Cell biology labs keep asking us for a cabinet where they can grow cells at low oxygen and also handle them there, instead of carrying dishes out into room air. So: a three-glove hypoxia workstation for the bench. It should hold 37 °C in a 20 °C room, 5% CO2 and about 60% humidity, and get from room air down to 1% oxygen within half an hour. Open dishes mustn't catch dust or mould, so the gas inside wants cleaning right through at least twice a minute. Arms go in through bought sleeves, with 150 mm clear at each port, and they mustn't bring room air along. Give people at least 950 mm of working width.

A dozen 90 mm dishes should go in or out at once without upsetting the gas inside. Anything that's opened for that should take one hand and no more than 50 N. A few times a year an instrument goes in, up to 300 mm each way and 15 kg, and it needs a mains socket inside (Chinese plugs, up to 500 W). Labs wipe everything with detergent or dilute bleach. If gas valves stick open, the pressure inside has to stay under 1 kPa, even when the first safeguard fails as well.

Closed up, it has to fit a bench space 1650 mm wide and 750 mm deep, with a shelf 850 mm above the bench, and weigh no more than 110 kg. Labs have 230 V, and air, CO2 and nitrogen at 2 bar in 6 mm tube. We'll sell about 80 a year. We're an acrylic fabrication shop, and that number won't pay for steel moulds.

# The design

**What the gas and the pressure ask for**

The chamber comes to about 380 L with its ducts. Flushing it from 20.9% to 1% oxygen takes 380 / Q × ln 20.9 minutes, so half an hour needs about 39 L/min of nitrogen. I plan for 50 L/min, which gives 23 minutes.

If all three gas valves stick open, 150 L/min has to get out again. At the 1 kPa limit the 1066 × 540 mm front opening carries 576 N, so the front needs a real clamp. The cabinet has about 3.5 m² of outside surface. At roughly 4 W/m²K and 17 K it loses about 240 W, so I choose a 350 W heater.

**Ten-millimetre acrylic**

Acrylic is our trade, it cements gas-tight and the front has to be clear. Sheet of 15 mm would be stiffer. But there is over 4 m² of it, so 5 mm more adds at least 4 × 5 × 1.19 = 24 kg and takes the 92 kg cabinet to 116 kg, past the limit. Walls are therefore 10 mm.

Roof, front frame and bottom are one bent sheet, with the front sloped 15 degrees. Flat end walls lap over its ends, so the bends don't have to fit into anything.

**Dishes by the side, instruments by the front**

One airlock could serve for both. To pass a 300 mm instrument it would hold at least 27 L, and every batch of dishes would pay for that in nitrogen. A 14 L airlock in a 228 mm column at the right takes two stacks of six dishes and flushes to 1% in 14.3 / 50 × 3.04 = 0.9 minutes. The bench width allows it: 78 mm of side cover, 1154 of chamber and 228 of column make 1460.

Instruments go in with the front off. A top-hinged front would be quicker to open, but the 616 mm pane would swing far above the 850 mm shelf. So the pane lifts off 24 studs with star knobs. Lock nuts on the studs stop it 3 mm from the frame, which squeezes the 4 mm sponge gasket by 25% however hard anyone tightens. At about 25 kPa the gasket pushes back with 2.9 kN, or 120 N a stud, five times the pressure load.

**Airlock doors that can't both be open**

Each door closes on a sponge gasket and is held by a 140 N permanent magnet. Current cancels the magnet, and the controller frees one door only while a sensor reports the other shut. A power cut leaves both held. Friction hinges hold a door at any angle up to 105 degrees, where the outer door lies level.

**Closing an arm port from inside a sleeve**

A lid on the outside would end up in the sleeve with the arm, and chamber pressure would push it off its seat. So each cap lies inside, where pressure seats it. A bar on the cap passes two notches in the throat. A quarter turn takes its bevelled ends 7 mm over the lip and squeezes the seal by 1 mm. The bar turns on a shoulder screw while cap and seal stand still, so the sponge isn't scrubbed.

The bar is ABS and the seat ring PVDF. Acetal would slide well on ABS, but bleach attacks it. The throat is 176 mm across. Before a cap is opened, a pump in the column empties that sleeve through a hose on the seat ring, and a valve refills it with nitrogen. Open caps hang by their hubs, one at each end of the shelf and one under it.

**Clean, warm, damp gas**

A double rear wall makes a duct 102 mm deep, which the 750 mm bench can spare. Gas leaves the workspace at the top rear through two HEPA cassettes, sinks past the heater, and is blown forward under the raised floor, over a carbon sachet and up along the pane. The fan gives 70 m³/h, or three changes a minute. The filters' combined face of 2 × 0.46 × 0.17 m keeps the speed near 0.12 m/s.

The heater mat has its own thermostat and fuse. A separate cut-out, reset by hand, opens when duct gas reaches 60 °C. An atomiser in a water tank on the left wall adds moisture, and a Peltier condenser takes it out.

**Two safeguards that fail differently**

Two equal relief valves could stick for the same reason. The first safeguard is a 25 mm valve that opens at 0.3 kPa. The second is a water trap in the tank with no moving part: 50 mm of water gives way at 0.5 kPa. All gas valves shut without power.

**How 80 a year are made**

- The bent sheets are laser-cut, hot-bent and annealed, because stressed acrylic crazes under cement. Holes stay clear of the bends.
- Most flat panels are routed, so inside corners are round.
- Port rings, seat rings, caps and bars are milled from plate. Even 240 of each a year don't pay for a mould. Their features are reached from two sides, except the seat ring's hose thread, which is drilled from its edge.
- The hood and side cover are thermoformed from 5 mm flame-retardant ABS, with 7 and 10 degrees of draft.
- The gas manifolds are milled aluminium. Their long galleries are drilled from the ends, which take plugs or fittings.
- Gaskets are cut from sponge sheet.

Fan, filters, heater mat, sensors, valves, pump, hinges, magnets, power supply and touch screen are bought.

**Putting it together**

1. Cement walls, column, tank and posts to the shell.
2. Fit feet, studs, sensors, drains and reliefs, then the manifolds, pump and electrics.
3. Through the front opening, fit fan, heater, baffle seal, baffle, filters, floor and shelf.
4. Hang the doors.
5. Build up the front with its ports and caps, then clamp it on.
6. Fit the covers.

**Check against the brief**

- **Bench space:** met, 1460 × 668 × 758 mm closed, within 1650 × 750 × 850. The open outer door reaches about 260 mm forward.
- **Mass:** met, 92 of 110 kg, before the heat exchanger.
- **Working width:** met, 1134 mm between walls and 1081 past the inner door's handle, for 950 asked.
- **Ports:** met, three at 176 mm clear, over 150.
- **1% oxygen in 30 minutes:** to be tested; 23 by calculation.
- **37 °C, 5% CO2, 60% humidity:** to be tested. The heater has about 110 W in hand.
- **Cleaning twice a minute:** to be tested; three by the fan's rating. Without a gasket behind the removable baffle, a little gas would slip past the filters. A strip of 4 mm sponge closes that gap. It is sunk 3 mm in a groove of the wall behind, because the floor leaves the baffle only 1 mm to come forward. Fan, condenser, atomiser and carbon come after the filters: if counts at the dishes show dust or mould from them, the filters must come last.
- **No room air with the arms:** to be tested with the chosen sleeves.
- **A dozen dishes:** met for room: stacks 88 mm across and 6 × 14 = 84 high pass openings of at least 122 × 158 mm. The effect on the gas is to be tested: an airlock full of nitrogen takes 5% CO2 to about 4.8% until the valves make it up. The dishes must be lifted over sills of about 34 mm at the outer door and 42 mm at the inner.
- **50 N at the doors:** to be tested. The outer gasket asks about 70 × 127 / 253 = 35 N at the handle, and hinge friction 7 N more. The inner gasket asks about 60 N at full squeeze and its hinges 19 N, so its magnet must pull in at least the last 0.6 of 1.2 mm, leaving 30 + 19 = 49 N, or its handle must move farther from the hinges. The sponge grade decides this, and the effort at the caps too.
- **Instrument:** met for size and load. 300 mm passes the 540 mm opening. With 150 N at mid-span the 8 mm floor sees 150 × 390 / 4 / 4960 = 3 MPa, of the 10 or so that acrylic bears for long. The shelf has to come out for a tall one, and open caps then have nowhere to hang until the baffle gets hooks.
- **Inside socket:** met for current, 3 A or 690 W, for Chinese plugs, and missed for heat. Nothing except the small condenser cools the chamber, which loses only about 240 W at 37 °C. An instrument that gives off more than about 200 W for long will overheat it. At 500 W the other 300 W must leave through an air-to-air heat exchanger of at least 300 / 17 = 18 W/K, with a drain, since gas at 37 °C and 60% humidity sheds water below 28 °C. Its place, its mass and what it does to the humidity have to be worked out, and its fans need a larger 24 V supply.
- **Supplies:** met, 230 V and push-in fittings for 6 mm tube, with valves sized for 2 bar. The gas ends up in the lab, which must be asked for ventilation and oxygen and CO2 alarms.
- **Under 1 kPa:** to be tested in a surge when the first valve fails; 0.9 by calculation. The trap's water gives way at 0.5 kPa, at 150 L/min its two 20 mm openings add about 0.2, and water pushed up the outer leg adds 0.2: 0.5 + 0.2 + 0.2 = 0.9 kPa. The overflow sets the water at 50 mm for this reason, since 70 mm would make 1.2 kPa. The airlock has only one check valve: if it sticks shut and the purge valve open, nothing holds 1 kPa there, so a second relief must be added.
- **Wiping:** met by the plastics for detergent and dilute bleach. The chlorine in bleach would attack acetal and nylon in time. So the seat rings and washers are PVDF, which costs more, the hinges stainless steel and the star knobs polypropylene; how PVDF slides on the ABS bars and caps has to be tested. Nylon is left only at the back, inside the covers and under the floor, where wiping seldom reaches. Bleach that dries on pits steel, first the door magnets' 430: it must be rinsed off, and their plating tested. Alcohol crazes acrylic and must be kept away, which many labs will have to learn.
- **80 a year, no steel moulds:** met; only the two covers need moulds, and wood or resin will do.

Two more trade-offs are mine. Taking the front off means 24 knobs of nine turns each, three hoses and two people. And with everything on, the 24 V loads draw 104 W of the supply's 108 W, so nothing can be added without a larger one.

The heat exchanger and its larger supply, the cap hooks and the airlock's second relief aren't in the model that follows, and they hold up its release.

design.py (build123d, millimetres) builds the pieces and their assembly, and ends with product, the parts list, where each made piece names the folder of its shop programs. Its other words: bodies: what moves as one, the first standing still; joins: how the copies of a body hold; joints: a tree, each at 0 in the pose drawn; after: joints that move first; holds_by: the pair that keeps a setting, or hand, or load; loose: taken away before the rest moves; stops: copies that meet at the end of a range; loops: pins that close a linkage; springs: their two ends; order: each copy with the way it comes from, and how far; show: about six seconds of the product at work; comes_out: pulls right out; carries: the load of its use; yearly: how many are made in a year; spec: the ratings, loads, sizes and flows of such a product; harnesses: wires and cables with their ends, holds and runs, cut to length. Part 1 of 3:

FILE: design.py
"""Three-port hypoxia workstation: a cemented acrylic chamber with a detachable front, an airlock and a service hood."""
from math import asin, cos, degrees, radians, sin, tan

from build123d import *


M3_FREE, M4_FREE, M4_SINK, M4_RECESS, WASHER_T = 3.4, 4.5, 9, 10, 0.8
G18, G18_PITCH = 9.73, 0.907  # G1/8 ports of the push-in fittings

# Chamber
WIDTH, DEPTH, BOTTOM, TOP = 1154, 640, 25, 680
SLOPE, WALL, BEND_R = 15, 10, 20
SIDE, INSIDE, BACK = WIDTH / 2, WIDTH / 2 - WALL, DEPTH - WALL
FEET = [(x, y) for x in (-535, 0, 535) for y in (90, 605)]
FOOT_SEAT = 7
SUMP_DRAINS = [(y, BOTTOM + WALL + 5) for y in (505, 600)]  # under the floor and in the duct
SIDE_STRIP_Z, SIDE_STRIP_T = (124, 238), 3

# Front: v runs up the slope from the bottom edge
FRONT_V, PANE, OPENING = 334, (1148, 616), (1066, 540)
PANE_T, BORDER_T = 10, 3
GASKET_T, GASKET_GAP = 4, 3  # free, and clamped until the pane lies on the studs' lock nuts
KNOB_PITCH, STUD_L, STUD_FREE = (138, 145), 35, 7.5
KNOBS = [(i * KNOB_PITCH[0], j * KNOB_PITCH[1]) for j in range(2, -3, -1) for i in range(-4, 5) if abs(i) == 4 or abs(j) == 2]
KNOB_SEAT = GASKET_GAP + PANE_T + BORDER_T

# Ports
PORT_PITCH, PORT_DROP = 312, 98
PORTS = [(i * PORT_PITCH, -PORT_DROP) for i in (-1, 0, 1)]
RING_R, RING_RISE, RING_H, RING_EDGE = 125, 25, 30, 5
MOUTH_R, BORE_R, BORE_LAND = 107, 99, 10
SLEEVE_GROOVES, GROOVE_W, GROOVE_DEPTH = (7, 15), 4, 2  # for a sleeve's two O-rings
SEAT_R, SEAT_T, THROAT_R, NOTCH_R, NOTCH_W = 122, 15, 88, 96.5, 47
STOP_R, STOP_H, BAR_TURN = 98, 4, 91
LEAD_IN, SEAT_FLAT, SLEEVE_PORT_Z = 3, 121, 7
ORING_R, RIM_ORING_R, ORING_GROOVE = 104.5, 119.5, (4, 2.4)  # O-rings 206 x 3 and 236 x 3, either side of the screws
RING_SCREWS = [(114 * cos(radians(a + 22.5)), 114 * sin(radians(a + 22.5))) for a in range(0, 360, 45)]
CAP_R, CAP_T, RIB_R, RIB_ANGLE = 108, 7, 76, 43
SPIGOT, SPIGOT_H, SPIGOT_LEAD = (82, 87.5), 8, 1.5
SEAL_T, DOOR_SEAL_W, SEAL_GAP = 4, 4, 2.8  # sponge: free, wide, under a door or lid
CAP_GAP, CAP_GROOVE, CAP_SEAL_R, CAP_SEAL_W = 1, 2, 103.5, 3  # the seal stands still, and presses with about 45 N
CAP_BACK = SEAT_T + CAP_GAP + CAP_T
HUB_D, HUB_H, BAR_ORING_SEAT = 30, CAP_BACK - 0.2, (13.2, 2.6)  # an O-ring 10 x 2 seals the spindle
SPINDLE_D, THRUST_T, SPINDLE_THREAD = 10, 2, (8, 6.8, 15.5, 18.5)  # ISO 7379 shoulder screw
BAR_R, BAR_W, BAR_WAIST, BAR_END, BAR_H, BAR_ARCH = 95, 44, 32, 14, 24, 74
BAR_SLIT, BAR_BEVEL = (14, 2.5, 1.5), (14, 1.7)
TAP_DEPTH, DRILL_DEPTH = 11.5, 14  # blind M4 holes

# Duct, floor and shelf
BAFFLE_Y, BAFFLE_T, BAFFLE_Z = 512, 6, (114, 580)
BAFFLE_SCREWS = [(s * x, z) for s in (-1, 1) for x, z in ((545, 154), (545, 568), (140, 568), (60, 134))]
DUCT_FRONT = BAFFLE_Y + BAFFLE_T + WALL
DUCT_Y = 577
SERVICE_OPENING = (-525, 525, 146, 556)
BAFFLE_GROOVE, BAFFLE_SEAL, BAFFLE_SINK = (3, 7), (3.5, 6.5), 3  # from and to, off the service opening's edge, and the groove's depth
FAN_Z, FAN_L, FAN_SIZE, FAN_OUTLET = 86, 410, 84, (360, 40)
FAN_SCREWS = [(x, z) for x in (-195, 195) for z in (-20, 20)]
FAN_GUARD, GUARD_D = [(13 * i, 14 * j) for i in range(-13, 14) for j in (-1, 0, 1)], 10
FILTERS, FILTER, FILTER_OPENING = [(-270, 626), (270, 626)], (480, 70, 190), (440, 50)  # all 70 m3/h pass here, at 0.12 m/s and 40 Pa
FILTER_SCREWS = [(x, z) for x in (-252, 252) for z in (-25, 25)]
HEATER, HEATER_T, HEATER_Z, HEATER_GAP, MAT = (960, 350), 2, 370, 40, (880, 310)
HEATER_SCREWS = [(x, z) for x in (-465, 465) for z in (-160, 160)]
HEATER_BOX, HEATER_EARTH = (365, 60), (462, 125)
SOCKET_AT, SOCKET_SCREWS = (216, 198), [(-30.15, 0), (30.15, 0)]  # 86-type wall socket
SOCKET_T, SOCKET_WEB, SOCKET_CAP_D = 9, 4, 8.5
BOX_ROOM, BOX_T, BOX_DEPTH, BOX_GLAND_Z = (-36, 66, -33, 33), 30, 24, 16  # the socket's back box
POST_D, POST_H = 20, 74
FLOOR_T, FLOOR_Y, FLOOR_D, FLOOR_Z = 8, 283, 456, BOTTOM + WALL + POST_H
FLOOR_PEG, PEG_POCKET = (8, 4), (9, 5)
PANEL_POSTS = [(x, y) for x in (40, 280, 520) for y in (-195, 195)]
FLOOR_HATCH, HATCH_POSTS = (200, 180), [(x, y) for x in (-90, 90) for y in (-80, 80)]
FLOOR_POSTS = [(x, FLOOR_Y + y) for x, y in [(-x, y) for x, y in PANEL_POSTS] + PANEL_POSTS + HATCH_POSTS]
SHELF_W, SHELF_D, SHELF_Y, SHELF_Z, SHELF_T, BRACKET_T = 1020, 181, 331, 286, 8, 6
BRACKET_H = SHELF_Z - SHELF_T - FLOOR_Z - FLOOR_T
PAD_SIDE, BRACKET_SLOT = 24, HUB_D + 2
PARK_Y, PARK_DROP, HOLDER_W, HOLDER_Z = 61, 5, 2 * CAP_R + 10, 238  # open caps hang by their hubs in the end brackets and the holder
BRACKET_X = sorted(s * w / 2 for s in (-1, 1) for w in (SHELF_W - BRACKET_T, HOLDER_W + BRACKET_T))
SHELF_SCREWS = [(s * ((SHELF_W - PAD_SIDE) / 2 - BRACKET_T), SHELF_Z - SHELF_T - PAD_SIDE / 2) for s in (-1, 1)]
TRAY, TRAY_T = (160, 150, 25), 1

# Column and airlock
COLUMN_W, COLUMN_V = 228, 37.5
COLUMN_X, LOCK_W = SIDE + COLUMN_W / 2, COLUMN_W - WALL
COLUMN_Z = BOTTOM + COLUMN_V * cos(radians(SLOPE)) - WALL * sin(radians(SLOPE))
LOCK_FLOOR, LOCK_ROOF, LOCK_BACK = 90, 295, 374
LOCK_INLET, LOCK_OUTLET = (745, 345), (40, 165)
BACK_T, BACK_SCREWS = 3, [(x, z) for z in (LOCK_FLOOR - WALL / 2, TOP - WALL / 2) for x in (-80, 80)]
SCREEN_V, BEZEL, DISPLAY, SCREEN_CUT = 531, (190, 124), (163, 97), (166, 104)
SCREEN_SCREWS = [(x, v) for x in (-89, 89) for v in (-56, 56)]
DOOR_W, DOOR_T, DOOR_V, DOOR_H = 222, 10, 63, 264  # heights on the door count from its hinge line
WINDOW, WINDOW_V, WINDOW_T, REBATE = (127, 172), 127, 4, 5
LOCK_OPENING, HANDLE_WEB = (150, 176), 7
HINGE_X, STRIP_SCREWS = 62, [(-98, -12), (98, -12)]
HINGE_L, HINGE_W, LEAF_T, KNUCKLE_R, HINGE_HOLE = 43, 37, 5, 6, (16, 12.5)
DOOR_SWING = 90 + SLOPE  # to the hinges' stops, where the outer door lies level
HANDLE_V, OUTER_HANDLE, INNER_HANDLE = 253, (128, 10, 35, 15), (64, 8, 28, 12)  # centres, rod, height, bend radius
KEEPER, KEEPER_T, KEEPER_V, MAGNET_D, SENSOR_OFF = (76, 26), 3, 249, 25, 28
KEEPER_SEAT, KEEPER_SUNK = [s + 0.6 for s in KEEPER], 1.5
POLE_FACE = SEAL_GAP + KEEPER_SUNK - KEEPER_T
INNER_Y, INNER_Z, INNER_HINGES, HINGE_PAD_Z = 245, (122, 338), (190, 292), 142
INNER_T = 15
HATCH_Y, HATCH_Z, HATCH_INSET = 222, (132, 290), 28
INNER_KEEPER, INNER_GRIP = (145, 322), (150, 245)

# Hood and side cover
SKIN, COVER_EDGE = 3.7, 8  # 5 mm sheet, thinned by forming
RIM_GAP = 0.5  # the covers bear on their posts, not on their trimmed rims
COVER_H = POST_H - RIM_GAP + SKIN
HOOD, HOOD_R, HOOD_DRAFT = (-564, 803, 235, 637), 20, 7
HOOD_POSTS = [(x, 320) for x in (-525, 120, 760)] + [(-525, 480)] + [(x, 605) for x in (-220, 325, 760)]
HOOD_NOTCHES, GAS_HOLE = [(-55, -25, 53), (55, 165, 53)], 16  # from, to, height: for the pedal and the mains
VENT_D, VENT_H, HOOD_VENTS = 8, 22, [x for x0 in (-350, 600) for x in range(x0, x0 + 140, 20)]
COVER_INSET, COVER_Z, COVER_BACK, COVER_R, COVER_DRAFT = 30, (27, 670), 636, 24, 10
COVER_POSTS = [(130, 85), (580, 60), (190, 330), (400, 430), (250, 610), (470, 610)]
COVER_WINDOWS = [(192, 308, 62, 260), (350, 600, 84, 320), (520, 606, 425, 545)]  # for the waste bottle, the tank and the condenser's air

# Water tank, on the left wall under the cover: the atomiser's well below and the relief trap above, behind a clear lid
TANK_T, TANK_DEPTH, TANK_RIM, TANK_REBATE = 50, 40, 20, 6
RIM_HOLE = TANK_RIM + 7
WELL, TRAP = (356, 596, 92, 204), (462, 596, 214, 380)
DIVIDERS = [(380, 390, 108, WELL[3]), (502, 512, 230, TRAP[3])]  # water seals the filling leg and the trap under these
TRAP_STEP = (528, TRAP[1], TRAP[2], 300)  # over it the inner leg widens, and holds the outer leg's water when the chamber draws air in
LID_SCREWS = [(y, z) for z, row in ((79, (343, 432, 520, 609)), (148, (343, 609)), (217, (343, 449, 609)), (305, (449, 609)), (393, (449, 529, 609))) for y in row]
TANK_DRAINS, FULL_MARK, MARK = [(500, room[2] + 5) for room in (WELL, TRAP)], (420, 155), (40, 2, 0.5)  # 0.38 L can be misted
ATOMISER_Y, FILLER_Y, TRAP_VENT_Y, OVERFLOW_Z = 478, 368, 482, DIVIDERS[1][2] + 52  # 50 mm of water hold 0.5 kPa
SWEEP, SWEEP_D, SWEEP_GROOVE = [(420, 90), (420, 188)], 10, (12, 5)  # filtered gas from under the floor carries the mist off
MIST_AT, MIST_WINDOW, TRAP_INLET, CONDENSATE_AT = (564, 188), (50, 22), (584, 366), (584, 340)
CONDENSER_AT, CONDENSER_CUT, CONDENSER_DRAIN = (DUCT_Y, 485), (72, 126), (0, -60, -48)  # 0.07 m2 of cold fins take out 20 g/h
CONDENSER_SCREWS = [(y, z) for y in (-41, 41) for z in (-69, 69)]
BOTTLE_AT, BOTTLE, LEDGE = (-SIDE - 34, 250, 65), (61, 97, 157), (68, 110)
SIDE_GLAND, RELIEF_AT, RELIEF_D = (545, 595), (596, 628), 32  # 0.34 kPa at 150 L/min

# On the roof, under the hood
LAMP_Y, LAMP_SLOT, LAMP_SCREWS = 280, (560, 24), [(-310, 0), (310, 0)]
PROBE_X, CUT_OUT_X = (-420, -360, -532, -300), 10  # oxygen, CO2, pressure, climate
GLAND_X = (-495, -463, HEATER_BOX[0], 405)  # humidity, fan, heater, socket
CABLE_D, MAINS_D = 4.6, 6  # round cables, on which the glands seal
HOSE_D, ELBOW_MOUTH, CAPSULE_L = 6, (21, 0, 14), 42
WIRE_SLOT, HOSE_HOLES = (680, 350), [(620, 440), (620, 490)]
MANIFOLD_AT, MANIFOLD = (497, 588), (114, 45, 32)
VALVE_X = (-42, -14, 14, 42)  # air, CO2, nitrogen, airlock purge
VALVE_SEAT, VALVE_LIFT, INLET_Z, PURGE_Z, ORIFICE = 18, 1.5, 21.5, 9, 1.5  # 50 L/min at 2 bar
NOZZLE_H, NOZZLE_LAND = 0.5, 0.5  # each plunger shuts on a narrow raised seat round its orifice
GAS_OUTLET, OUTLET_D, GAS_ORING_SEAT, GALLERY_DEPTH = (VALVE_X[1], -3), 5, (16, 1.6), 75
PORT_DEPTH, CROSS_DEPTH, PORT_THREAD = 10.5, 38.3, 7.5
MANIFOLD_SCREWS = [(x, y) for x in (-28, 28) for y in (-16, 16)]
SLEEVE_MANIFOLD_AT, SLEEVE_ORIFICES = (700, 448), (3, 3, 3, 1)  # in the column: three sleeves, and 22 L/min of nitrogen to refill them
HOSE_GLANDS = [(SLEEVE_MANIFOLD_AT[1] + x, LOCK_FLOOR + 8) for x in VALVE_X[:3]]
CHASSIS_AT, CHASSIS, CHASSIS_T, PAD_T = (-140, 385), (440, 240, 46), 2, 10
SPACER_L = HEATER_GAP - PAD_T
CHASSIS_SCREWS = [(x, y) for x in (10, 188, 430) for y in (10, 205)]
INLET_X, FUSE_X, JACK_X, PANEL_Z = 270, 215, 100, 26
BOARD_AT, BOARD, BOARD_T, BOARD_LIFT = (100, 62), (160, 100), 1.6, 6
BOARD_SCREWS = [(x, y) for x in (-75, 0, 75) for y in (-45, 45)]
SUPPLY_AT, SUPPLY_SCREWS = (245, 75), [(x, y) for x in (-38.5, 38.5) for y in (-52.5, 52.5)]
SUPPLY_POLES = [40.75 - 9.5 * k for k in range(7)]  # L, N, PE, V-, V-, V+, V+
RELAY_AT, RELAY_SCREWS = (335, 65), [(0, -23.8), (0, 23.8)]
PUMP_AT, PUMP_AXIS, PUMP_SCREWS = (762, 520), 24, [(-35, -22), (35, 22)]  # in the column
TERMINALS_AT, TERMINAL_SCREWS, TERMINAL_PITCH, TERMINAL_WEB = (390, 150), [(0, -20), (0, 20)], 10, 7.4
EARTH_AT, RING_LUG_T, SPRING_WASHER_T = (335, 215), 0.8, 0.9
DISH_AT = (623, 150)

# Mains switch, in the inlet: at each pole a sprung plunger in the rocker throws a contact blade past centre; depths count from the rocker's pivot
ROCKER_AT, ROCKER_TILT, ROCKER_PIN, SWITCH_PLAY = (14, 0, 2), 9, (1.2, 7.3), 0.1  # pin: across, reach
POLES, POLE_CELL, POLE_DEPTH, POLE_TAB_Y = [(-3.5, 0), (3.5, 0)], (5, 16), 12, 5  # live, neutral
STEM_D, STEM_L, TOGGLE_D, TOGGLE_WIRE, TOGGLE_FITTED = 4.4, 9, 2.4, 0.3, 6
BLADE_DEPTH, BLADE_SEAT, BLADE_T, BLADE_FOOT_R, CONTACT_AT, CONTACT_R = 15, 5, 1, 0.8, (5.5, 2.5), 0.8
NOSE_PIN, NOSE_SLIT, BLADE_EYE_R, BLADE_NECK = 1, 1.4, 1.1, 1.2
BLADE_TILT = degrees(asin(BLADE_DEPTH / BLADE_SEAT * sin(radians(ROCKER_TILT)))) - ROCKER_TILT
NOSE_DEPTH = BLADE_SEAT * sin(radians(BLADE_TILT)) / sin(radians(ROCKER_TILT))
CONTACT_DEPTH = BLADE_DEPTH + CONTACT_R + CONTACT_AT[0] * sin(radians(BLADE_TILT)) - CONTACT_AT[1] * cos(radians(BLADE_TILT))

EAST, WEST, REAR, NEAR, ABOVE, BELOW = (1, 0, 0), (-1, 0, 0), (0, 1, 0), (0, -1, 0), (0, 0, 1), (0, 0, -1)
OUT = (0, -cos(radians(SLOPE)), sin(radians(SLOPE)))
IN = tuple(-c for c in OUT)

# Turns that point a piece's z axis that way
DOWN, FORE, AFT = Rot(180, 0, 0), Rot(90, 0, 0), Rot(-90, 0, 0)
RIGHT = Location(Plane.YZ)
LEFT = RIGHT * Rot(0, 180, 0)
CUT = Mode.SUBTRACT


def front_y(z, inset=0):
    """The y at height z of a plane that lies inset behind the sloping front."""
    return (z - BOTTOM) * tan(radians(SLOPE)) + inset / cos(radians(SLOPE))


def shifted(points, by):
    return [(x + by[0], y + by[1]) for x, y in points]


def spot(frame, *point):
    return tuple((frame * Pos(*point)).position)


SLANT = Pos(0, 0, BOTTOM) * Rot(90 - SLOPE, 0, 0)
FRONT = SLANT * Pos(0, FRONT_V)
PORT_FRAMES = [FRONT * Pos(x, v, GASKET_GAP) for x, v in PORTS]
SLEEVE_PORT = Pos(0, -SEAT_FLAT, SLEEVE_PORT_Z) * FORE
SLEEVE_ELBOWS = [f * Pos(0, 0, -SEAT_T) * SLEEVE_PORT for f in PORT_FRAMES]
LOCK = SLANT * Pos(COLUMN_X, DOOR_V)
SCREEN = SLANT * Pos(COLUMN_X, SCREEN_V)
DOOR_FACE, INNER_FACE = SEAL_GAP + DOOR_T, SEAL_GAP + INNER_T
HINGES = [LOCK * Pos(x, 0, DOOR_FACE) for x in (-HINGE_X, HINGE_X)] + [Pos(INSIDE - INNER_FACE, INNER_Y, z) * LEFT * Rot(0, 0, -90) for z in INNER_HINGES]
CATCHES = [LOCK * Pos(0, KEEPER_V), Pos(INSIDE, *INNER_KEEPER) * LEFT * Rot(0, 0, 180)]
GRIPS = [LOCK * Pos(0, HANDLE_V, DOOR_FACE), Pos(INSIDE - INNER_FACE, *INNER_GRIP) * LEFT]
ROOF = Pos(0, 0, TOP)
DECK = Pos(*CHASSIS_AT, TOP + PAD_T + CHASSIS_T)
PANEL = DECK * Pos(0, CHASSIS[1], PANEL_Z - CHASSIS_T) * AFT
GAS = Pos(*MANIFOLD_AT, TOP)
VACUUM, PUMP = (Pos(*at, LOCK_FLOOR) * Rot(0, 0, 90) for at in (SLEEVE_MANIFOLD_AT, PUMP_AT))
HOT_PLATE = Pos(0, BACK - HEATER_GAP, HEATER_Z) * FORE
FAN = Pos(0, DUCT_FRONT, FAN_Z) * FORE
SOCKET = Pos(SOCKET_AT[0], BAFFLE_Y, SOCKET_AT[1]) * FORE
SOCKET_BOX = SOCKET * Pos(0, 0, -BAFFLE_T - BOX_T)
BOX_GLAND = Pos(BOX_ROOM[1] + WALL, 0, BOX_GLAND_Z) * RIGHT
TANK = Pos(-SIDE - TANK_T, 0, 0) * RIGHT
ATOMISER_PORT = Pos(ATOMISER_Y, WELL[2] - TANK_RIM, TANK_DEPTH / 2) * FORE
FILLER_PORT = Pos(FILLER_Y, WELL[3] + TANK_RIM, TANK_DEPTH / 2) * AFT
TRAP_VENT = Pos(TRAP_VENT_Y, TRAP[3] + TANK_RIM, TANK_DEPTH / 2) * AFT
OVERFLOW_PORT = Pos(TRAP[0] - TANK_RIM, OVERFLOW_Z, TANK_DEPTH - 12) * LEFT
CONDENSER = Pos(-SIDE, *CONDENSER_AT) * LEFT

# Cable tie mounts: what they stick on, where, the way they face, the way the wires run
ON_ROOF = {"p1": (-210, 500), "p2": (-270, 500), "p3": (-355, 500), "c1": (-220, 405), "c2": (-420, 405), "f1": (-220, 440), "f2": (-390, 440),
           "v1": (90, 368), "v2": (320, 368), "v3": (420, 510), "v4": (480, 510), "k1": (40, 345), "k2": (300, 345)}
TIES = {
    **{name: ("Shell-1", (*p, TOP), ABOVE, EAST) for name, p in ON_ROOF.items()},
    "k3": ("Column front-1", (595, 345, TOP), ABOVE, EAST),
    "k4": ("Right wall-1", (SIDE, 300, 560), EAST, BELOW),
    "k5": ("Airlock roof-1", (690, 240, LOCK_ROOF + WALL), ABOVE, NEAR),
    "k6": ("Column side-1", (SIDE + LOCK_W, SLEEVE_MANIFOLD_AT[1], 250), WEST, BELOW),
    "f3": ("Rear wall-1", (-500, BACK, 520), NEAR, BELOW),
    "f4": ("Rear wall-1", (-500, BACK, 180), NEAR, BELOW),
    "c3": ("Left wall-1", (-SIDE, 480, 530), WEST, BELOW),
    "c4": ("Left wall-1", (-SIDE, 320, 330), WEST, BELOW),
    "c5": ("Left wall-1", (-SIDE, 320, 95), WEST, BELOW),
    "s1": ("Rear wall-1", (500, BACK, 540), NEAR, BELOW),
    "s2": ("Rear wall-1", (500, BACK, 400), NEAR, BELOW),
    "h1": ("Shell-1", (-80, 135, BOTTOM + WALL), ABOVE, EAST),
    "h2": ("Shell-1", (230, 135, BOTTOM + WALL), ABOVE, EAST),
    "h3": ("Shell-1", (450, 260, BOTTOM + WALL), ABOVE, REAR),
    "m1": ("Chassis-1", spot(DECK, 322, 170, 0), ABOVE, EAST),
}


# Features, for use inside a builder
def span(x0, x1, y0, y1, radius=0, mode=Mode.ADD):
    with Locations(((x0 + x1) / 2, (y0 + y1) / 2)):
        if radius:
            RectangleRounded(x1 - x0, y1 - y0, radius, mode=mode)
        else:
            Rectangle(x1 - x0, y1 - y0, mode=mode)


def holes(points, d):
    with Locations(*points):
        Circle(d / 2, mode=CUT)


def windows(points, size, radius=5):
    with Locations(*points):
        RectangleRounded(*size, radius, mode=CUT)


def block(size, z0, z1, at=((0, 0),), mode=Mode.ADD):
    with Locations(*[(x, y, (z0 + z1) / 2) for x, y in at]):
        Box(*size, z1 - z0, mode=mode)


def peg(d, z0, z1, at=((0, 0),), mode=Mode.ADD):
    with Locations(*[(x, y, (z0 + z1) / 2) for x, y in at]):
        Cylinder(d / 2, z1 - z0, mode=mode)


def blind_threads(mouths, d=4, core=3.3, thread=TAP_DEPTH, depth=DRILL_DEPTH):
    """Tapped holes that run along -z of each mouth."""
    with Locations(*mouths):
        peg(d, -thread, 0, mode=CUT)
        peg(core, -depth, 0, mode=CUT)


# Shapes that several pieces share
def side_outline(inset, z0, z1, back, radius=0, corners="front"):
    """The cabinet seen from the side, with its top front corner, both front corners or all of them round."""
    with BuildSketch() as side:
        Polygon((front_y(z0, inset), z0), (back, z0), (back, z1), (front_y(z1, inset), z1), align=None)
        ordered = side.vertices().sort_by(Axis.X)
        if radius:
            fillet({"top": ordered[1:2], "front": ordered[:2], "all": ordered}[corners], radius)
    return side.sketch


def grown(room, by):
    x0, x1, y0, y1 = room
    return x0 - by, x1 + by, y0 - by, y1 + by


def opening_band(inner, outer):
    """A band round the service opening, between two distances from its edge."""
    with BuildSketch() as band:
        span(*grown(SERVICE_OPENING, outer), 10 + outer)
        span(*grown(SERVICE_OPENING, inner), 10 + inner, CUT)
    return band.sketch


def hatch_outline(grow):
    return side_outline(HATCH_INSET - grow, HATCH_Z[0] - grow, HATCH_Z[1] + grow, HATCH_Y + grow, 12 + grow, "all")


def egg(radius, rise, z=0):
    """A half circle below, and three tangent arcs above that stand higher by rise."""
    shoulder = (0.6 * (radius - rise), 0.8 * radius + 1.2 * rise)
    flank = radius + 1.5 * rise
    other = (-shoulder[0], shoulder[1])
    return Pos(0, 0, z) * Wire([RadiusArc((radius, 0), shoulder, -flank), ThreePointArc(shoulder, (0, radius + rise), other),
                                RadiusArc(other, (-radius, 0), -flank), ThreePointArc((-radius, 0), (0, -radius), (radius, 0))])


def hexagon(flats, z0, z1):
    with BuildPart() as prism:
        with BuildSketch(Plane.XY.offset(z0)):
            RegularPolygon(flats / 2, 6, major_radius=False)
        extrude(amount=z1 - z0)
    return prism.part


def frame_of(outside, inside, thickness, radii, studs=(), stud_d=0):
    with BuildPart() as frame:
        with BuildSketch():
            RectangleRounded(*outside, radii[0])
            RectangleRounded(*inside, radii[1], mode=CUT)
            if studs:
                holes(studs, stud_d)
        extrude(amount=thickness)
    return frame.part


def cover_form(outline, draft, inset):
    """The drafted body of a thermoformed cover: its outside, or inset by the skin its inside."""
    with BuildPart() as form:
        with BuildSketch():
            add(outline)
            if inset:
                offset(amount=-inset / cos(radians(draft)))
        extrude(amount=COVER_H - inset, taper=draft)
        fillet(form.edges().group_by(Axis.Z)[-1], COVER_EDGE - inset)
    return form.part


# Chamber
def make_shell():
    with BuildPart() as shell:
        with BuildSketch(Plane.YZ):
            add(side_outline(0, BOTTOM, TOP, DEPTH, BEND_R))
            add(side_outline(WALL, BOTTOM + WALL, TOP - WALL, DEPTH, BEND_R - WALL), mode=CUT)
        extrude(amount=INSIDE, both=True)
        with BuildSketch(Plane(FRONT)):
            RectangleRounded(*OPENING, 6)
            with Locations(*KNOBS):
                Circle(3)
        extrude(amount=-WALL, mode=CUT)
        with BuildSketch(Plane(ROOF * Pos(0, LAMP_Y))):
            RectangleRounded(*LAMP_SLOT, 6)
        extrude(amount=-WALL, mode=CUT)
        roof = (TOP - WALL, TOP)
        peg(4, *roof, shifted(LAMP_SCREWS, (0, LAMP_Y)) + shifted(MANIFOLD_SCREWS, MANIFOLD_AT), CUT)
        peg(G18, *roof, shifted([GAS_OUTLET], MANIFOLD_AT), CUT)
        peg(12, *roof, [(x, DUCT_Y) for x in GLAND_X], CUT)
        peg(20, *roof, [(x, DUCT_Y) for x in (*PROBE_X, CUT_OUT_X)], CUT)
        peg(6, BOTTOM, BOTTOM + WALL, FEET, CUT)
    return shell.part


def make_left_wall():  # both end walls lap over the shell's ends, so that its bends need not fit them
    with BuildPart() as wall:
        with BuildSketch():
            add(side_outline(0, BOTTOM, TOP, DEPTH, BEND_R))
            windows([MIST_AT], MIST_WINDOW, 10)
            windows([CONDENSER_AT], CONDENSER_CUT)
            holes(shifted(CONDENSER_SCREWS, CONDENSER_AT), 4)
            for at, d in ((SWEEP[0], SWEEP_D), (TRAP_INLET, 20), (CONDENSATE_AT, G18), (SIDE_GLAND, 12), (RELIEF_AT, RELIEF_D)):
                holes([at], d)
        extrude(amount=WALL)
    return wall.part


def make_side_strip():
    with BuildPart() as strip:
        extrude(side_outline(WALL + 6, *SIDE_STRIP_Z, BAFFLE_Y - 3, 3, "all"), SIDE_STRIP_T)
    return strip.part


def make_right_wall():
    with BuildPart() as wall:
        with BuildSketch():
            add(side_outline(0, BOTTOM, TOP, DEPTH, BEND_R))
            add(hatch_outline(0), mode=CUT)
            holes(HOSE_GLANDS, 12)
            holes(SUMP_DRAINS, G18)
            holes([INNER_KEEPER], MAGNET_D + 0.1)
            holes(shifted([INNER_KEEPER], (SENSOR_OFF, 0)), 8)
        extrude(amount=WALL)
    return wall.part


def make_rear_wall():
    with BuildPart() as wall:
        with BuildSketch():
            span(-INSIDE, INSIDE, BOTTOM + WALL, TOP - WALL)
        extrude(amount=WALL)
    return wall.part


def make_bulkhead():
    with BuildPart() as bulkhead:
        with BuildSketch():
            span(-INSIDE, INSIDE, BOTTOM + WALL, TOP - WALL)
            span(*SERVICE_OPENING, 10, CUT)
            holes(shifted(FAN_GUARD, (0, FAN_Z)), GUARD_D)
            windows(FILTERS, FILTER_OPENING)
            holes(shifted(FAN_SCREWS, (0, FAN_Z)), M4_FREE)
            holes(BAFFLE_SCREWS + [p for at in FILTERS for p in shifted(FILTER_SCREWS, at)], 4)
        extrude(amount=WALL)
        extrude(Pos(0, 0, WALL) * opening_band(*BAFFLE_GROOVE), -BAFFLE_SINK, mode=CUT)
    return bulkhead.part


def make_baffle_seal():  # keeps gas from slipping past the filters
    with BuildPart() as seal:
        extrude(opening_band(*BAFFLE_SEAL), SEAL_T)
    return seal.part


def make_baffle():
    with BuildPart() as baffle:
        with BuildSketch():
            span(2 - INSIDE, INSIDE - 2, *BAFFLE_Z, 3)
            holes(BAFFLE_SCREWS + SHELF_SCREWS, M4_FREE)
            holes(shifted(SOCKET_SCREWS, SOCKET_AT), 4)
            windows([SOCKET_AT], (46, 54), 4)
        extrude(amount=BAFFLE_T)
    return baffle.part


def make_socket_box():  # cemented behind the baffle, it shuts the socket's terminals off from the duct
    with BuildPart() as box:
        with BuildSketch():
            span(*grown(BOX_ROOM, WALL), 5)
        extrude(amount=BOX_T)
        with BuildSketch(Plane.XY.offset(BOX_T)):
            span(*BOX_ROOM, 7)
        extrude(amount=-BOX_DEPTH, mode=CUT)
        with Locations(BOX_GLAND):
            peg(12, -WALL, 0, mode=CUT)
    return box.part


def make_floor_panel():  # two halves, so that they pass the front opening
    with BuildPart() as panel:
        with BuildSketch():
            span(0.5, INSIDE - 0.5, -FLOOR_D / 2, FLOOR_D / 2, 3)
            windows([(0, 0)], [s + 2 for s in FLOOR_HATCH], 6)
        extrude(amount=FLOOR_T)
        peg(PEG_POCKET[0], 0, PEG_POCKET[1], PANEL_POSTS, CUT)
    return panel.part


def make_floor_hatch():  # lifted by a finger, to change the sachet and wipe under the floor
    with BuildPart() as hatch:
        with BuildSketch():
            RectangleRounded(*FLOOR_HATCH, 5)
            holes([(0, 25 - FLOOR_HATCH[1] / 2)], 22)
        extrude(amount=FLOOR_T)
        peg(PEG_POCKET[0], 0, PEG_POCKET[1], HATCH_POSTS, CUT)
    return hatch.part


def make_floor_post():
    with BuildPart() as post:
        peg(POST_D, 0, POST_H)
        peg(FLOOR_PEG[0], POST_H, POST_H + FLOOR_PEG[1])
        chamfer(post.edges().sort_by(Axis.Z)[-1], 1)
    return post.part


def make_post():
    with BuildPart() as post:
        peg(POST_D, 0, POST_H)
        blind_threads([Pos(0, 0, POST_H)])
    return post.part


def make_pad(hole=4):
    with BuildPart() as pad:
        with BuildSketch():
            RectangleRounded(PAD_SIDE, PAD_SIDE, 2)
            holes([(0, 0)], hole)
        extrude(amount=PAD_T)
    return pad.part


def make_shelf_lug():
    return make_pad(M4_FREE)


def make_shelf():
    with BuildPart() as shelf:
        with BuildSketch():
            span(-SHELF_W / 2, SHELF_W / 2, 0, SHELF_D, 3)
        extrude(amount=SHELF_T)
    return shelf.part


def make_shelf_bracket():
    nose, toe, slot_z = 4, 60, BRACKET_H - 36
    with BuildPart() as bracket:
        with BuildSketch() as side:
            Polygon((toe, 0), (SHELF_D, 0), (SHELF_D, BRACKET_H), (nose, BRACKET_H), (nose, slot_z - 45), (toe, slot_z - 75), align=None)
            span(-BRACKET_SLOT, PARK_Y, slot_z - BRACKET_SLOT / 2, slot_z + BRACKET_SLOT / 2, mode=CUT)
            with Locations((PARK_Y, slot_z - PARK_DROP / 2)):
                SlotCenterToCenter(PARK_DROP, BRACKET_SLOT, rotation=90, mode=CUT)
            fillet(side.vertices().filter_by(lambda v: v.X <= toe and 0 < v.Y < BRACKET_H), 12)
        extrude(amount=BRACKET_T)
    return bracket.part


def make_cap_holder():
    front = PARK_Y - BRACKET_SLOT
    with BuildPart() as holder:
        with BuildSketch() as plan:
            span(-HOLDER_W / 2, HOLDER_W / 2, front, SHELF_D)
            SlotCenterToCenter(2 * PARK_Y, BRACKET_SLOT, rotation=90, mode=CUT)
            fillet(plan.vertices().sort_by_distance((0, 0))[:2], 12)
        extrude(amount=BRACKET_T)
    return holder.part


def make_tray():
    with BuildPart() as tray:
        with BuildSketch(Plane.YZ):
            span(0, TRAY[1], 0, 2 * TRAY[2], 2 * TRAY_T)
            span(TRAY_T, TRAY[1] - TRAY_T, TRAY_T, 3 * TRAY[2], TRAY_T, CUT)
            span(0, TRAY[1], 0, TRAY[2], mode=Mode.INTERSECT)
        extrude(amount=TRAY[0] / 2, both=True)
    return tray.part


def make_lamp_window():
    with BuildPart() as window:
        with BuildSketch():
            RectangleRounded(*[s + 26 for s in LAMP_SLOT], 5)
        extrude(amount=WINDOW_T)
    return window.part


def make_heater_plate():
    with BuildPart() as plate:
        with BuildSketch():
            RectangleRounded(*HEATER, 5)
            holes(HEATER_SCREWS, M4_FREE)
            holes([HEATER_EARTH], 4)
        extrude(amount=HEATER_T)
    return plate.part


# Front and ports
def make_front_gasket():
    return frame_of([s - 4 for s in PANE], [s + 4 for s in OPENING], GASKET_T, (10, 8), KNOBS, 12)


def make_front_border():
    return frame_of(PANE, OPENING, BORDER_T, (12, 6), KNOBS, STUD_FREE)


def make_front_pane():
    with BuildPart() as pane:
        with BuildSketch():
            RectangleRounded(*PANE, 12)
            holes(KNOBS, STUD_FREE)
            holes(PORTS, 2 * BORE_R)
            holes([p for port in PORTS for p in shifted(RING_SCREWS, port)], M4_FREE)
        extrude(amount=PANE_T)
    return pane.part


def oring_groove(radius):
    with BuildSketch() as groove:
        Circle(radius + ORING_GROOVE[0] / 2)
        Circle(radius - ORING_GROOVE[0] / 2, mode=CUT)
    return groove.sketch


def make_port_ring():
    outside = Face(egg(RING_R, RING_RISE))
    groove = Face(egg(RING_R + 1, RING_RISE), [egg(RING_R - GROOVE_DEPTH, RING_RISE)])
    funnel = Solid.make_loft([egg(BORE_R, 0, BORE_LAND), egg(MOUTH_R, RING_RISE, RING_H)], ruled=True)
    with BuildPart() as ring:
        extrude(outside, RING_H, dir=(0, 0, 1))
        fillet(ring.edges().group_by(Axis.Z)[-1], RING_EDGE)
        for z in SLEEVE_GROOVES:
            extrude(Pos(0, 0, z) * groove, GROOVE_W, dir=(0, 0, 1), mode=CUT)
        add(funnel, mode=CUT)
        peg(2 * BORE_R, 0, BORE_LAND, mode=CUT)
        for radius in (ORING_R, RIM_ORING_R):
            extrude(oring_groove(radius), ORING_GROOVE[1], mode=CUT)
        blind_threads([Pos(*p) * DOWN for p in RING_SCREWS])
    return ring.part


def throat_outline():
    """The arm's way, with two notches that the bar's ends pass."""
    with BuildSketch() as throat:
        Circle(NOTCH_R)
        Rectangle(NOTCH_W, 2 * NOTCH_R + 2, mode=Mode.INTERSECT)
        Circle(THROAT_R)
        fillet(throat.vertices().filter_by(lambda v: abs(v.X) < NOTCH_W), 4.5)
    return throat.sketch


def bar_stops():
    """Two arcs on the lip: the bar meets one end of each when locked, and the other over the notches."""
    with BuildSketch() as stops:
        span(NOTCH_W / 2, SEAT_R, -SEAT_R, -BAR_W / 2)
        span(-SEAT_R, -NOTCH_W / 2, BAR_W / 2, SEAT_R)
        Circle(STOP_R, mode=Mode.INTERSECT)
        Circle(THROAT_R - 1, mode=CUT)
    return stops.sketch


def make_seat_ring():
    with BuildPart() as seat:
        with BuildSketch():
            Circle(SEAT_R)
            span(-SEAT_R, SEAT_R, -2 * SEAT_R, -SEAT_FLAT, mode=CUT)
        extrude(amount=SEAT_T)
        extrude(bar_stops(), SEAT_T + STOP_H)
        extrude(throat_outline(), SEAT_T + STOP_H, mode=CUT)
        chamfer(seat.faces().sort_by(Axis.Z)[0].inner_wires()[0].edges(), LEAD_IN)
        extrude(Pos(0, 0, SEAT_T) * oring_groove(ORING_R), -ORING_GROOVE[1], mode=CUT)
        blind_threads([SLEEVE_PORT], 6, 5, PORT_THREAD, SEAT_FLAT - THROAT_R)  # the sleeve is emptied and refilled through the lower notch
        with Locations(*[Pos(*p) * DOWN for p in RING_SCREWS]):
            CounterSinkHole(M4_FREE / 2, M4_SINK / 2, counter_sink_angle=90)
    return seat.part


def cap_recess():
    """The inside of the spigot that centres the cap in the throat, with a curved rib along its bottom."""
    reach = 2 * CAP_R
    with BuildSketch() as recess:
        Circle(SPIGOT[0])
        Polygon((0, 0), *[(s * reach * sin(radians(RIB_ANGLE)), -reach * cos(radians(RIB_ANGLE))) for s in (-1, 1)], align=None, mode=CUT)
        Circle(RIB_R)
        fillet(recess.vertices().sort_by(Axis.Y)[:2], 3.5)
    return recess.sketch


def make_port_cap():
    with BuildPart() as cap:
        peg(2 * CAP_R, 0, CAP_T)
        peg(2 * SPIGOT[1], CAP_T, CAP_T + SPIGOT_H)
        chamfer(cap.edges().sort_by(Axis.Z)[-1], SPIGOT_LEAD)
        extrude(Pos(0, 0, CAP_T) * cap_recess(), SPIGOT_H, mode=CUT)
        extrude(Pos(0, 0, CAP_T) * oring_groove(CAP_SEAL_R), -CAP_GROOVE, mode=CUT)
        peg(HUB_D, CAP_T, HUB_H)
        peg(SPINDLE_D + 0.1, 0, HUB_H, mode=CUT)
        peg(BAR_ORING_SEAT[0], HUB_H - BAR_ORING_SEAT[1], HUB_H, mode=CUT)
    return cap.part


def make_cap_seal():
    with BuildPart() as seal:
        peg(2 * CAP_SEAL_R + CAP_SEAL_W, 0, SEAL_T)
        peg(2 * CAP_SEAL_R - CAP_SEAL_W, 0, SEAL_T, mode=CUT)
    return seal.part


def bar_outline():
    hollow = (BAR_W - BAR_WAIST) / 2
    radius = (BAR_ARCH**2 + hollow**2) / (2 * hollow)
    with BuildSketch() as outline:
        Circle(BAR_R)
        Rectangle(2 * BAR_R + 2, BAR_W, mode=Mode.INTERSECT)
        fillet(outline.vertices().filter_by(lambda v: abs(v.Y) > 1), 3)
        holes([(0, s * (radius + BAR_WAIST / 2)) for s in (-1, 1)], 2 * radius)
    return outline.sketch


def make_cap_bar():
    with BuildPart() as bar:
        with BuildSketch(Plane.XZ):
            with BuildLine():
                ThreePointArc((-BAR_ARCH, BAR_END), (0, BAR_H), (BAR_ARCH, BAR_END))
                Polyline((BAR_ARCH, BAR_END), (CAP_R, BAR_END), (CAP_R, 0), (-CAP_R, 0), (-CAP_R, BAR_END), (-BAR_ARCH, BAR_END))
            make_face()
        extrude(amount=BAR_W, both=True)
        extrude(bar_outline(), BAR_H + 1, mode=Mode.INTERSECT)
        with BuildSketch(Plane.YZ):  # ramps that climb onto the lip and squeeze the seal
            Polygon((BAR_W / 2 - BAR_BEVEL[0], 0), (BAR_W / 2, 0), (BAR_W / 2, BAR_BEVEL[1]), align=None)
            mirror(about=Plane.YZ)
        extrude(amount=BAR_R, both=True, mode=CUT)
        with BuildSketch(Plane.XY.offset(BAR_END - BAR_SLIT[2])):
            with Locations((-BAR_ARCH, 0), (BAR_ARCH, 0)):
                SlotOverall(*BAR_SLIT[:2])
        extrude(amount=BAR_H, mode=CUT)
        blind_threads([DOWN], *SPINDLE_THREAD)
    return bar.part


# Column and airlock
def make_column_front():
    with BuildPart() as front:
        with BuildSketch(Plane.YZ):
            add(side_outline(0, BOTTOM, TOP, DEPTH, BEND_R, "top"))
            add(side_outline(WALL, BOTTOM, TOP - WALL, DEPTH, BEND_R - WALL, "top"), mode=CUT)
        extrude(amount=COLUMN_W / 2, both=True)
        with BuildSketch(Plane(SLANT)):
            span(-COLUMN_W, COLUMN_W, -WALL, COLUMN_V)
            with Locations((0, DOOR_V + WINDOW_V)):
                RectangleRounded(*LOCK_OPENING, 6)
            with Locations((0, SCREEN_V)):
                RectangleRounded(*SCREEN_CUT, 5)
        extrude(amount=-WALL - 1, mode=CUT)
        with Locations(SLANT):
            peg(M3_FREE, -WALL, 0, shifted(SCREEN_SCREWS, (0, SCREEN_V)), CUT)
            peg(4, -WALL, 0, shifted(STRIP_SCREWS, (0, DOOR_V)), CUT)
            peg(MAGNET_D + 0.1, -WALL, 0, [(0, DOOR_V + KEEPER_V)], CUT)
            peg(8, -WALL, 0, [(SENSOR_OFF, DOOR_V + KEEPER_V)], CUT)
        with BuildSketch(Plane(ROOF * Pos(-COLUMN_X, 0))):
            with Locations(WIRE_SLOT):
                SlotOverall(60, 30)
            with Locations(*HOSE_HOLES):
                Circle(15)
        extrude(amount=-WALL, mode=CUT)
        blind_threads([Pos(x, DEPTH, z) * AFT for x, z in BACK_SCREWS[2:]])
    return front.part


def make_column_side():
    with BuildPart() as side:
        extrude(side_outline(WALL, COLUMN_Z, TOP - WALL, DEPTH, BEND_R - WALL, "top"), WALL)
    return side.part


COLUMN_FLOOR_SCREWS = shifted([spot(f, *p)[:2] for f, screws in ((VACUUM, MANIFOLD_SCREWS), (PUMP, PUMP_SCREWS)) for p in screws], (-SIDE, 0))


def make_column_floor():
    with BuildPart() as floor:
        with BuildSketch(Plane.YZ):
            add(side_outline(WALL, LOCK_FLOOR - WALL, LOCK_FLOOR, DEPTH))
        extrude(amount=LOCK_W)
        blind_threads([Pos(x + COLUMN_W / 2, DEPTH, z) * AFT for x, z in BACK_SCREWS[:2]])
        peg(4, LOCK_FLOOR - WALL, LOCK_FLOOR, COLUMN_FLOOR_SCREWS, CUT)
    return floor.part


def make_airlock_roof():
    with BuildPart() as roof:
        with BuildSketch(Plane.YZ):
            add(side_outline(WALL, LOCK_ROOF, LOCK_ROOF + WALL, LOCK_BACK + WALL))
        extrude(amount=LOCK_W)
        peg(G18, LOCK_ROOF, LOCK_ROOF + WALL, shifted([LOCK_INLET], (-SIDE, 0)), CUT)
    return roof.part


def make_airlock_back():
    with BuildPart() as back:
        with BuildSketch():
            span(0, LOCK_W, 0, LOCK_ROOF - LOCK_FLOOR)
            holes([LOCK_OUTLET], RELIEF_D)
        extrude(amount=WALL)
    return back.part


def make_column_back():
    with BuildPart() as back:
        with BuildSketch():
            span(-COLUMN_W / 2, COLUMN_W / 2, COLUMN_Z, TOP, 3)
            holes(BACK_SCREWS, M4_FREE)
            holes([(x, z) for x in range(-60, 61, 20) for z in (140, 600)], VENT_D)
        extrude(amount=BACK_T)
    return back.part


def hinge_screws(side):
    return [(s * HINGE_HOLE[0], side * HINGE_HOLE[1]) for s in (-1, 1)]


def make_outer_door():
    with BuildPart() as door:
        with BuildSketch():
            span(-DOOR_W / 2, DOOR_W / 2, 0.5, DOOR_H, 5)
            windows([(0, WINDOW_V)], WINDOW, 4)
            holes([p for x in (-HINGE_X, HINGE_X) for p in shifted(hinge_screws(1), (x, 0))], 4)
        extrude(amount=DOOR_T)
        with BuildSketch(Plane(Pos(0, WINDOW_V))):
            RectangleRounded(*[s + 2 * REBATE for s in WINDOW], 6)
        extrude(amount=WINDOW_T, mode=CUT)
        with BuildSketch(Plane(Pos(0, KEEPER_V))):
            RectangleRounded(*KEEPER_SEAT, 4)
        extrude(amount=KEEPER_SUNK, mode=CUT)
        with Locations(*[Pos(s * OUTER_HANDLE[0] / 2, HANDLE_V) * DOWN for s in (-1, 1)]):
            CounterBoreHole(M4_FREE / 2, M4_RECESS / 2, DOOR_T - HANDLE_WEB)
    return door.part


def make_door_window():
    with BuildPart() as window:
        with BuildSketch():
            RectangleRounded(*[s + 2 * REBATE - 0.4 for s in WINDOW], 6)
        extrude(amount=WINDOW_T)
    return window.part


def make_outer_gasket():
    inside = [s + 12 for s in LOCK_OPENING]
    return frame_of([s + 2 * DOOR_SEAL_W for s in inside], inside, SEAL_T, (6 + DOOR_SEAL_W, 6))


def make_hinge_strip():
    with BuildPart() as strip:
        with BuildSketch():
            span(-DOOR_W / 2, DOOR_W / 2, COLUMN_V - DOOR_V, -0.5, 2)
            holes(STRIP_SCREWS, M4_FREE)
            holes([p for x in (-HINGE_X, HINGE_X) for p in shifted(hinge_screws(-1), (x, 0))], 4)
        extrude(amount=DOOR_FACE)
    return strip.part


def make_inner_door():
    with BuildPart() as door:
        with BuildSketch():
            add(side_outline(WALL + 6, *INNER_Z, INNER_Y - 0.5, 6, "all"))
            holes([(INNER_Y - y, z + x) for z in INNER_HINGES for x, y in hinge_screws(1)], 4)
        extrude(amount=INNER_T)
        with BuildSketch(Plane(Pos(*INNER_KEEPER, INNER_T))):
            RectangleRounded(*KEEPER_SEAT, 4)
        extrude(amount=-KEEPER_SUNK, mode=CUT)
        with Locations(*[(INNER_GRIP[0] + s * INNER_HANDLE[0] / 2, INNER_GRIP[1], INNER_T) for s in (-1, 1)]):
            CounterBoreHole(M4_FREE / 2, M4_RECESS / 2, INNER_T - HANDLE_WEB)
    return door.part

def make_inner_gasket():
    with BuildPart() as gasket:
        with BuildSketch():
            add(hatch_outline(3 + DOOR_SEAL_W))
            add(hatch_outline(3), mode=CUT)
        extrude(amount=SEAL_T)
    return gasket.part


def make_hinge_pad():
    with BuildPart() as pad:
        with BuildSketch():
            span(0.5, 25.5, HINGE_PAD_Z, INNER_Z[1], 2)
            holes([(y, z + x) for z in INNER_HINGES for x, y in hinge_screws(1)], 4)
        extrude(amount=INNER_FACE)
    return pad.part


def bow_handle(centres, rod, height, radius):
    ends = (-centres / 2, centres / 2)
    with BuildPart() as handle:
        with BuildLine(Plane.XZ):
            FilletPolyline((ends[0], 0), (ends[0], height), (ends[1], height), (ends[1], 0), radius=radius)
        with BuildSketch(Plane(Pos(ends[0], 0))):
            Circle(rod / 2)
        sweep()
        blind_threads([Pos(x, 0) * DOWN for x in ends])
    return handle.part


def make_outer_handle():
    return bow_handle(*OUTER_HANDLE)


def make_inner_handle():
    return bow_handle(*INNER_HANDLE)


def make_keeper():
    with BuildPart() as keeper:
        with BuildSketch():
            RectangleRounded(*KEEPER, 4)
        extrude(amount=KEEPER_T)
    return keeper.part


# Covers and services
def hood_form(inset):
    with BuildSketch() as outline:
        span(*HOOD, HOOD_R)
    return cover_form(outline.sketch, HOOD_DRAFT, inset)


HOOD_INLETS = [Pos(MANIFOLD_AT[0] + x, DEPTH, INLET_Z - RIM_GAP) * AFT for x in VALVE_X[:3]]


def make_hood():
    with BuildPart() as hood:
        add(hood_form(0))
        add(hood_form(SKIN), mode=CUT)
        with BuildSketch(Plane.XZ.offset(-DEPTH)):
            for x0, x1, height in HOOD_NOTCHES:
                span(x0, x1, 0, height)
            for x in HOOD_VENTS:
                span(x - VENT_D / 2, x + VENT_D / 2, 0, VENT_H)
        extrude(amount=20, mode=CUT)
        with Locations(*HOOD_INLETS):
            peg(GAS_HOLE, -20, 0, mode=CUT)
        with Locations(*[(*p, COVER_H) for p in HOOD_POSTS]):
            CounterSinkHole(M4_FREE / 2, M4_SINK / 2, counter_sink_angle=90)
    return hood.part


def side_cover_form(inset):
    return cover_form(side_outline(COVER_INSET, *COVER_Z, COVER_BACK, COVER_R, "all").mirror(Plane.YZ), COVER_DRAFT, inset)


def from_left(points):
    return [(-y, z) for y, z in points]


def make_side_cover():
    with BuildPart() as cover:
        add(side_cover_form(0))
        add(side_cover_form(SKIN), mode=CUT)
        with BuildSketch(Plane.XY.offset(COVER_H)):
            for y0, y1, z0, z1 in COVER_WINDOWS:
                span(-y1, -y0, z0, z1, 10)
        extrude(amount=-SKIN, mode=CUT)
        with Locations(*[(*p, COVER_H) for p in from_left(COVER_POSTS)]):
            CounterSinkHole(M4_FREE / 2, M4_SINK / 2, counter_sink_angle=90)
    return cover.part


def make_bottle_ledge():
    with BuildPart() as ledge:
        with BuildSketch() as plan:
            Rectangle(*LEDGE)
            fillet(plan.vertices().group_by(Axis.X)[0], 10)
        extrude(amount=WALL)
    return ledge.part


def tank_outline(grow):
    with BuildSketch() as outline:
        span(*grown(WELL, grow))
        span(*grown(TRAP, grow))
        fillet(outline.vertices(), 10)
    return outline.sketch


def tank_pockets():
    with BuildSketch() as pockets:
        for room, divider in zip((WELL, TRAP), DIVIDERS):
            span(*room)
            span(*divider, mode=CUT)
        span(*TRAP_STEP, mode=CUT)
        fillet(pockets.vertices().filter_by(lambda v: round(v.Y) in WELL[2:] + TRAP[2:] or round(v.X) == TRAP[1]), 7)
    return pockets.sketch


def make_water_tank():
    with BuildPart() as tank:
        with BuildSketch():
            add(tank_outline(TANK_RIM))
            windows([MIST_AT], MIST_WINDOW, 10)
            holes([TRAP_INLET], 20)
            holes([SWEEP[1], CONDENSATE_AT], SWEEP_D)
        extrude(amount=TANK_T)
        extrude(tank_pockets(), TANK_DEPTH, mode=CUT)
        extrude(tank_outline(TANK_REBATE), SEAL_GAP, mode=CUT)
        with BuildSketch(Plane.XY.offset(TANK_T)):
            SlotArc(Edge.make_line(*SWEEP), SWEEP_GROOVE[0])
        extrude(amount=SWEEP_GROOVE[1], dir=BELOW, mode=CUT)
        blind_threads([Pos(*p) * DOWN for p in LID_SCREWS])
        blind_threads([ATOMISER_PORT, FILLER_PORT], 20, 18.5, DRILL_DEPTH, RIM_HOLE)
        blind_threads([OVERFLOW_PORT], G18, 8.8, PORT_THREAD, RIM_HOLE)
        with Locations(TRAP_VENT):
            peg(20, -TANK_RIM, 0, mode=CUT)
    return tank.part


def make_tank_gasket():
    with BuildPart() as gasket:
        with BuildSketch():
            add(tank_outline(TANK_REBATE - 0.5))
            add(tank_pockets(), mode=CUT)
            span(*grown(TRAP_STEP, -TANK_REBATE), 5, CUT)
        extrude(amount=SEAL_T)
    return gasket.part


def make_tank_lid():
    with BuildPart() as lid:
        with BuildSketch():
            add(tank_outline(TANK_RIM))
            holes(LID_SCREWS, M4_FREE)
            holes(TANK_DRAINS, G18)
        extrude(amount=WALL)
        with BuildSketch(Plane(Pos(*FULL_MARK))):
            SlotOverall(*MARK[:2])
        extrude(amount=MARK[2], mode=CUT)
    return lid.part


VALVES = [(x, 0) for x in VALVE_X]
VALVE_PORTS = [Pos(x, MANIFOLD[1] / 2, INLET_Z) * AFT for x in VALVE_X]
GAS_PORTS = VALVE_PORTS[:3] + [Pos(VALVE_X[3], -MANIFOLD[1] / 2, PURGE_Z) * FORE]
CROSS_PORT = Pos(MANIFOLD[0] / 2, 0, INLET_Z) * RIGHT * Rot(0, 0, 180)  # it leads nitrogen on to the purge valve and the sleeves
GALLERY = Pos(-MANIFOLD[0] / 2, 0, PURGE_Z) * LEFT  # plugged: it joins the valves' orifices
PUMP_PORT = Pos(MANIFOLD[0] / 2, 0, PURGE_Z) * RIGHT


def valve_block(ports, galleries, orifices):
    with BuildPart() as body:
        block(MANIFOLD[:2], 0, MANIFOLD[2])
        blind_threads([Pos(*p, MANIFOLD[2]) for p in VALVES], 12, 11, PORT_THREAD, MANIFOLD[2] - VALVE_SEAT + NOZZLE_H)
        blind_threads(ports, G18, 8.8, PORT_THREAD, PORT_DEPTH)
        for gallery in galleries:
            blind_threads([gallery], G18, 8.8, PORT_THREAD, GALLERY_DEPTH)
        with Locations(*ports):
            peg(4, -MANIFOLD[1] / 2 - 2, 0, mode=CUT)
        for valve, d in zip(VALVES, orifices):
            peg(d + 2 * NOZZLE_LAND, VALVE_SEAT - NOZZLE_H, VALVE_SEAT, [valve])
            peg(d, PURGE_Z, VALVE_SEAT, [valve], CUT)
        peg(M4_FREE, 0, MANIFOLD[2], MANIFOLD_SCREWS, CUT)
    return body.part


def make_manifold():
    with BuildPart() as manifold:
        add(valve_block(GAS_PORTS, [GALLERY], [ORIFICE] * len(VALVES)))
        blind_threads([CROSS_PORT], 6, 5, PORT_THREAD, CROSS_DEPTH)
        for d, depth in (GAS_ORING_SEAT, (OUTLET_D, PURGE_Z)):
            peg(d, 0, depth, [GAS_OUTLET], CUT)
        with Locations((*GAS_OUTLET, PURGE_Z)):  # the drill's point
            Cone(OUTLET_D / 2, 0, 0.3 * OUTLET_D, align=(Align.CENTER, Align.CENTER, Align.MIN), mode=CUT)
    return manifold.part


def make_sleeve_manifold():
    return valve_block(VALVE_PORTS, [GALLERY, PUMP_PORT], SLEEVE_ORIFICES)


M4_CLINCHES = shifted(RELAY_SCREWS, RELAY_AT)
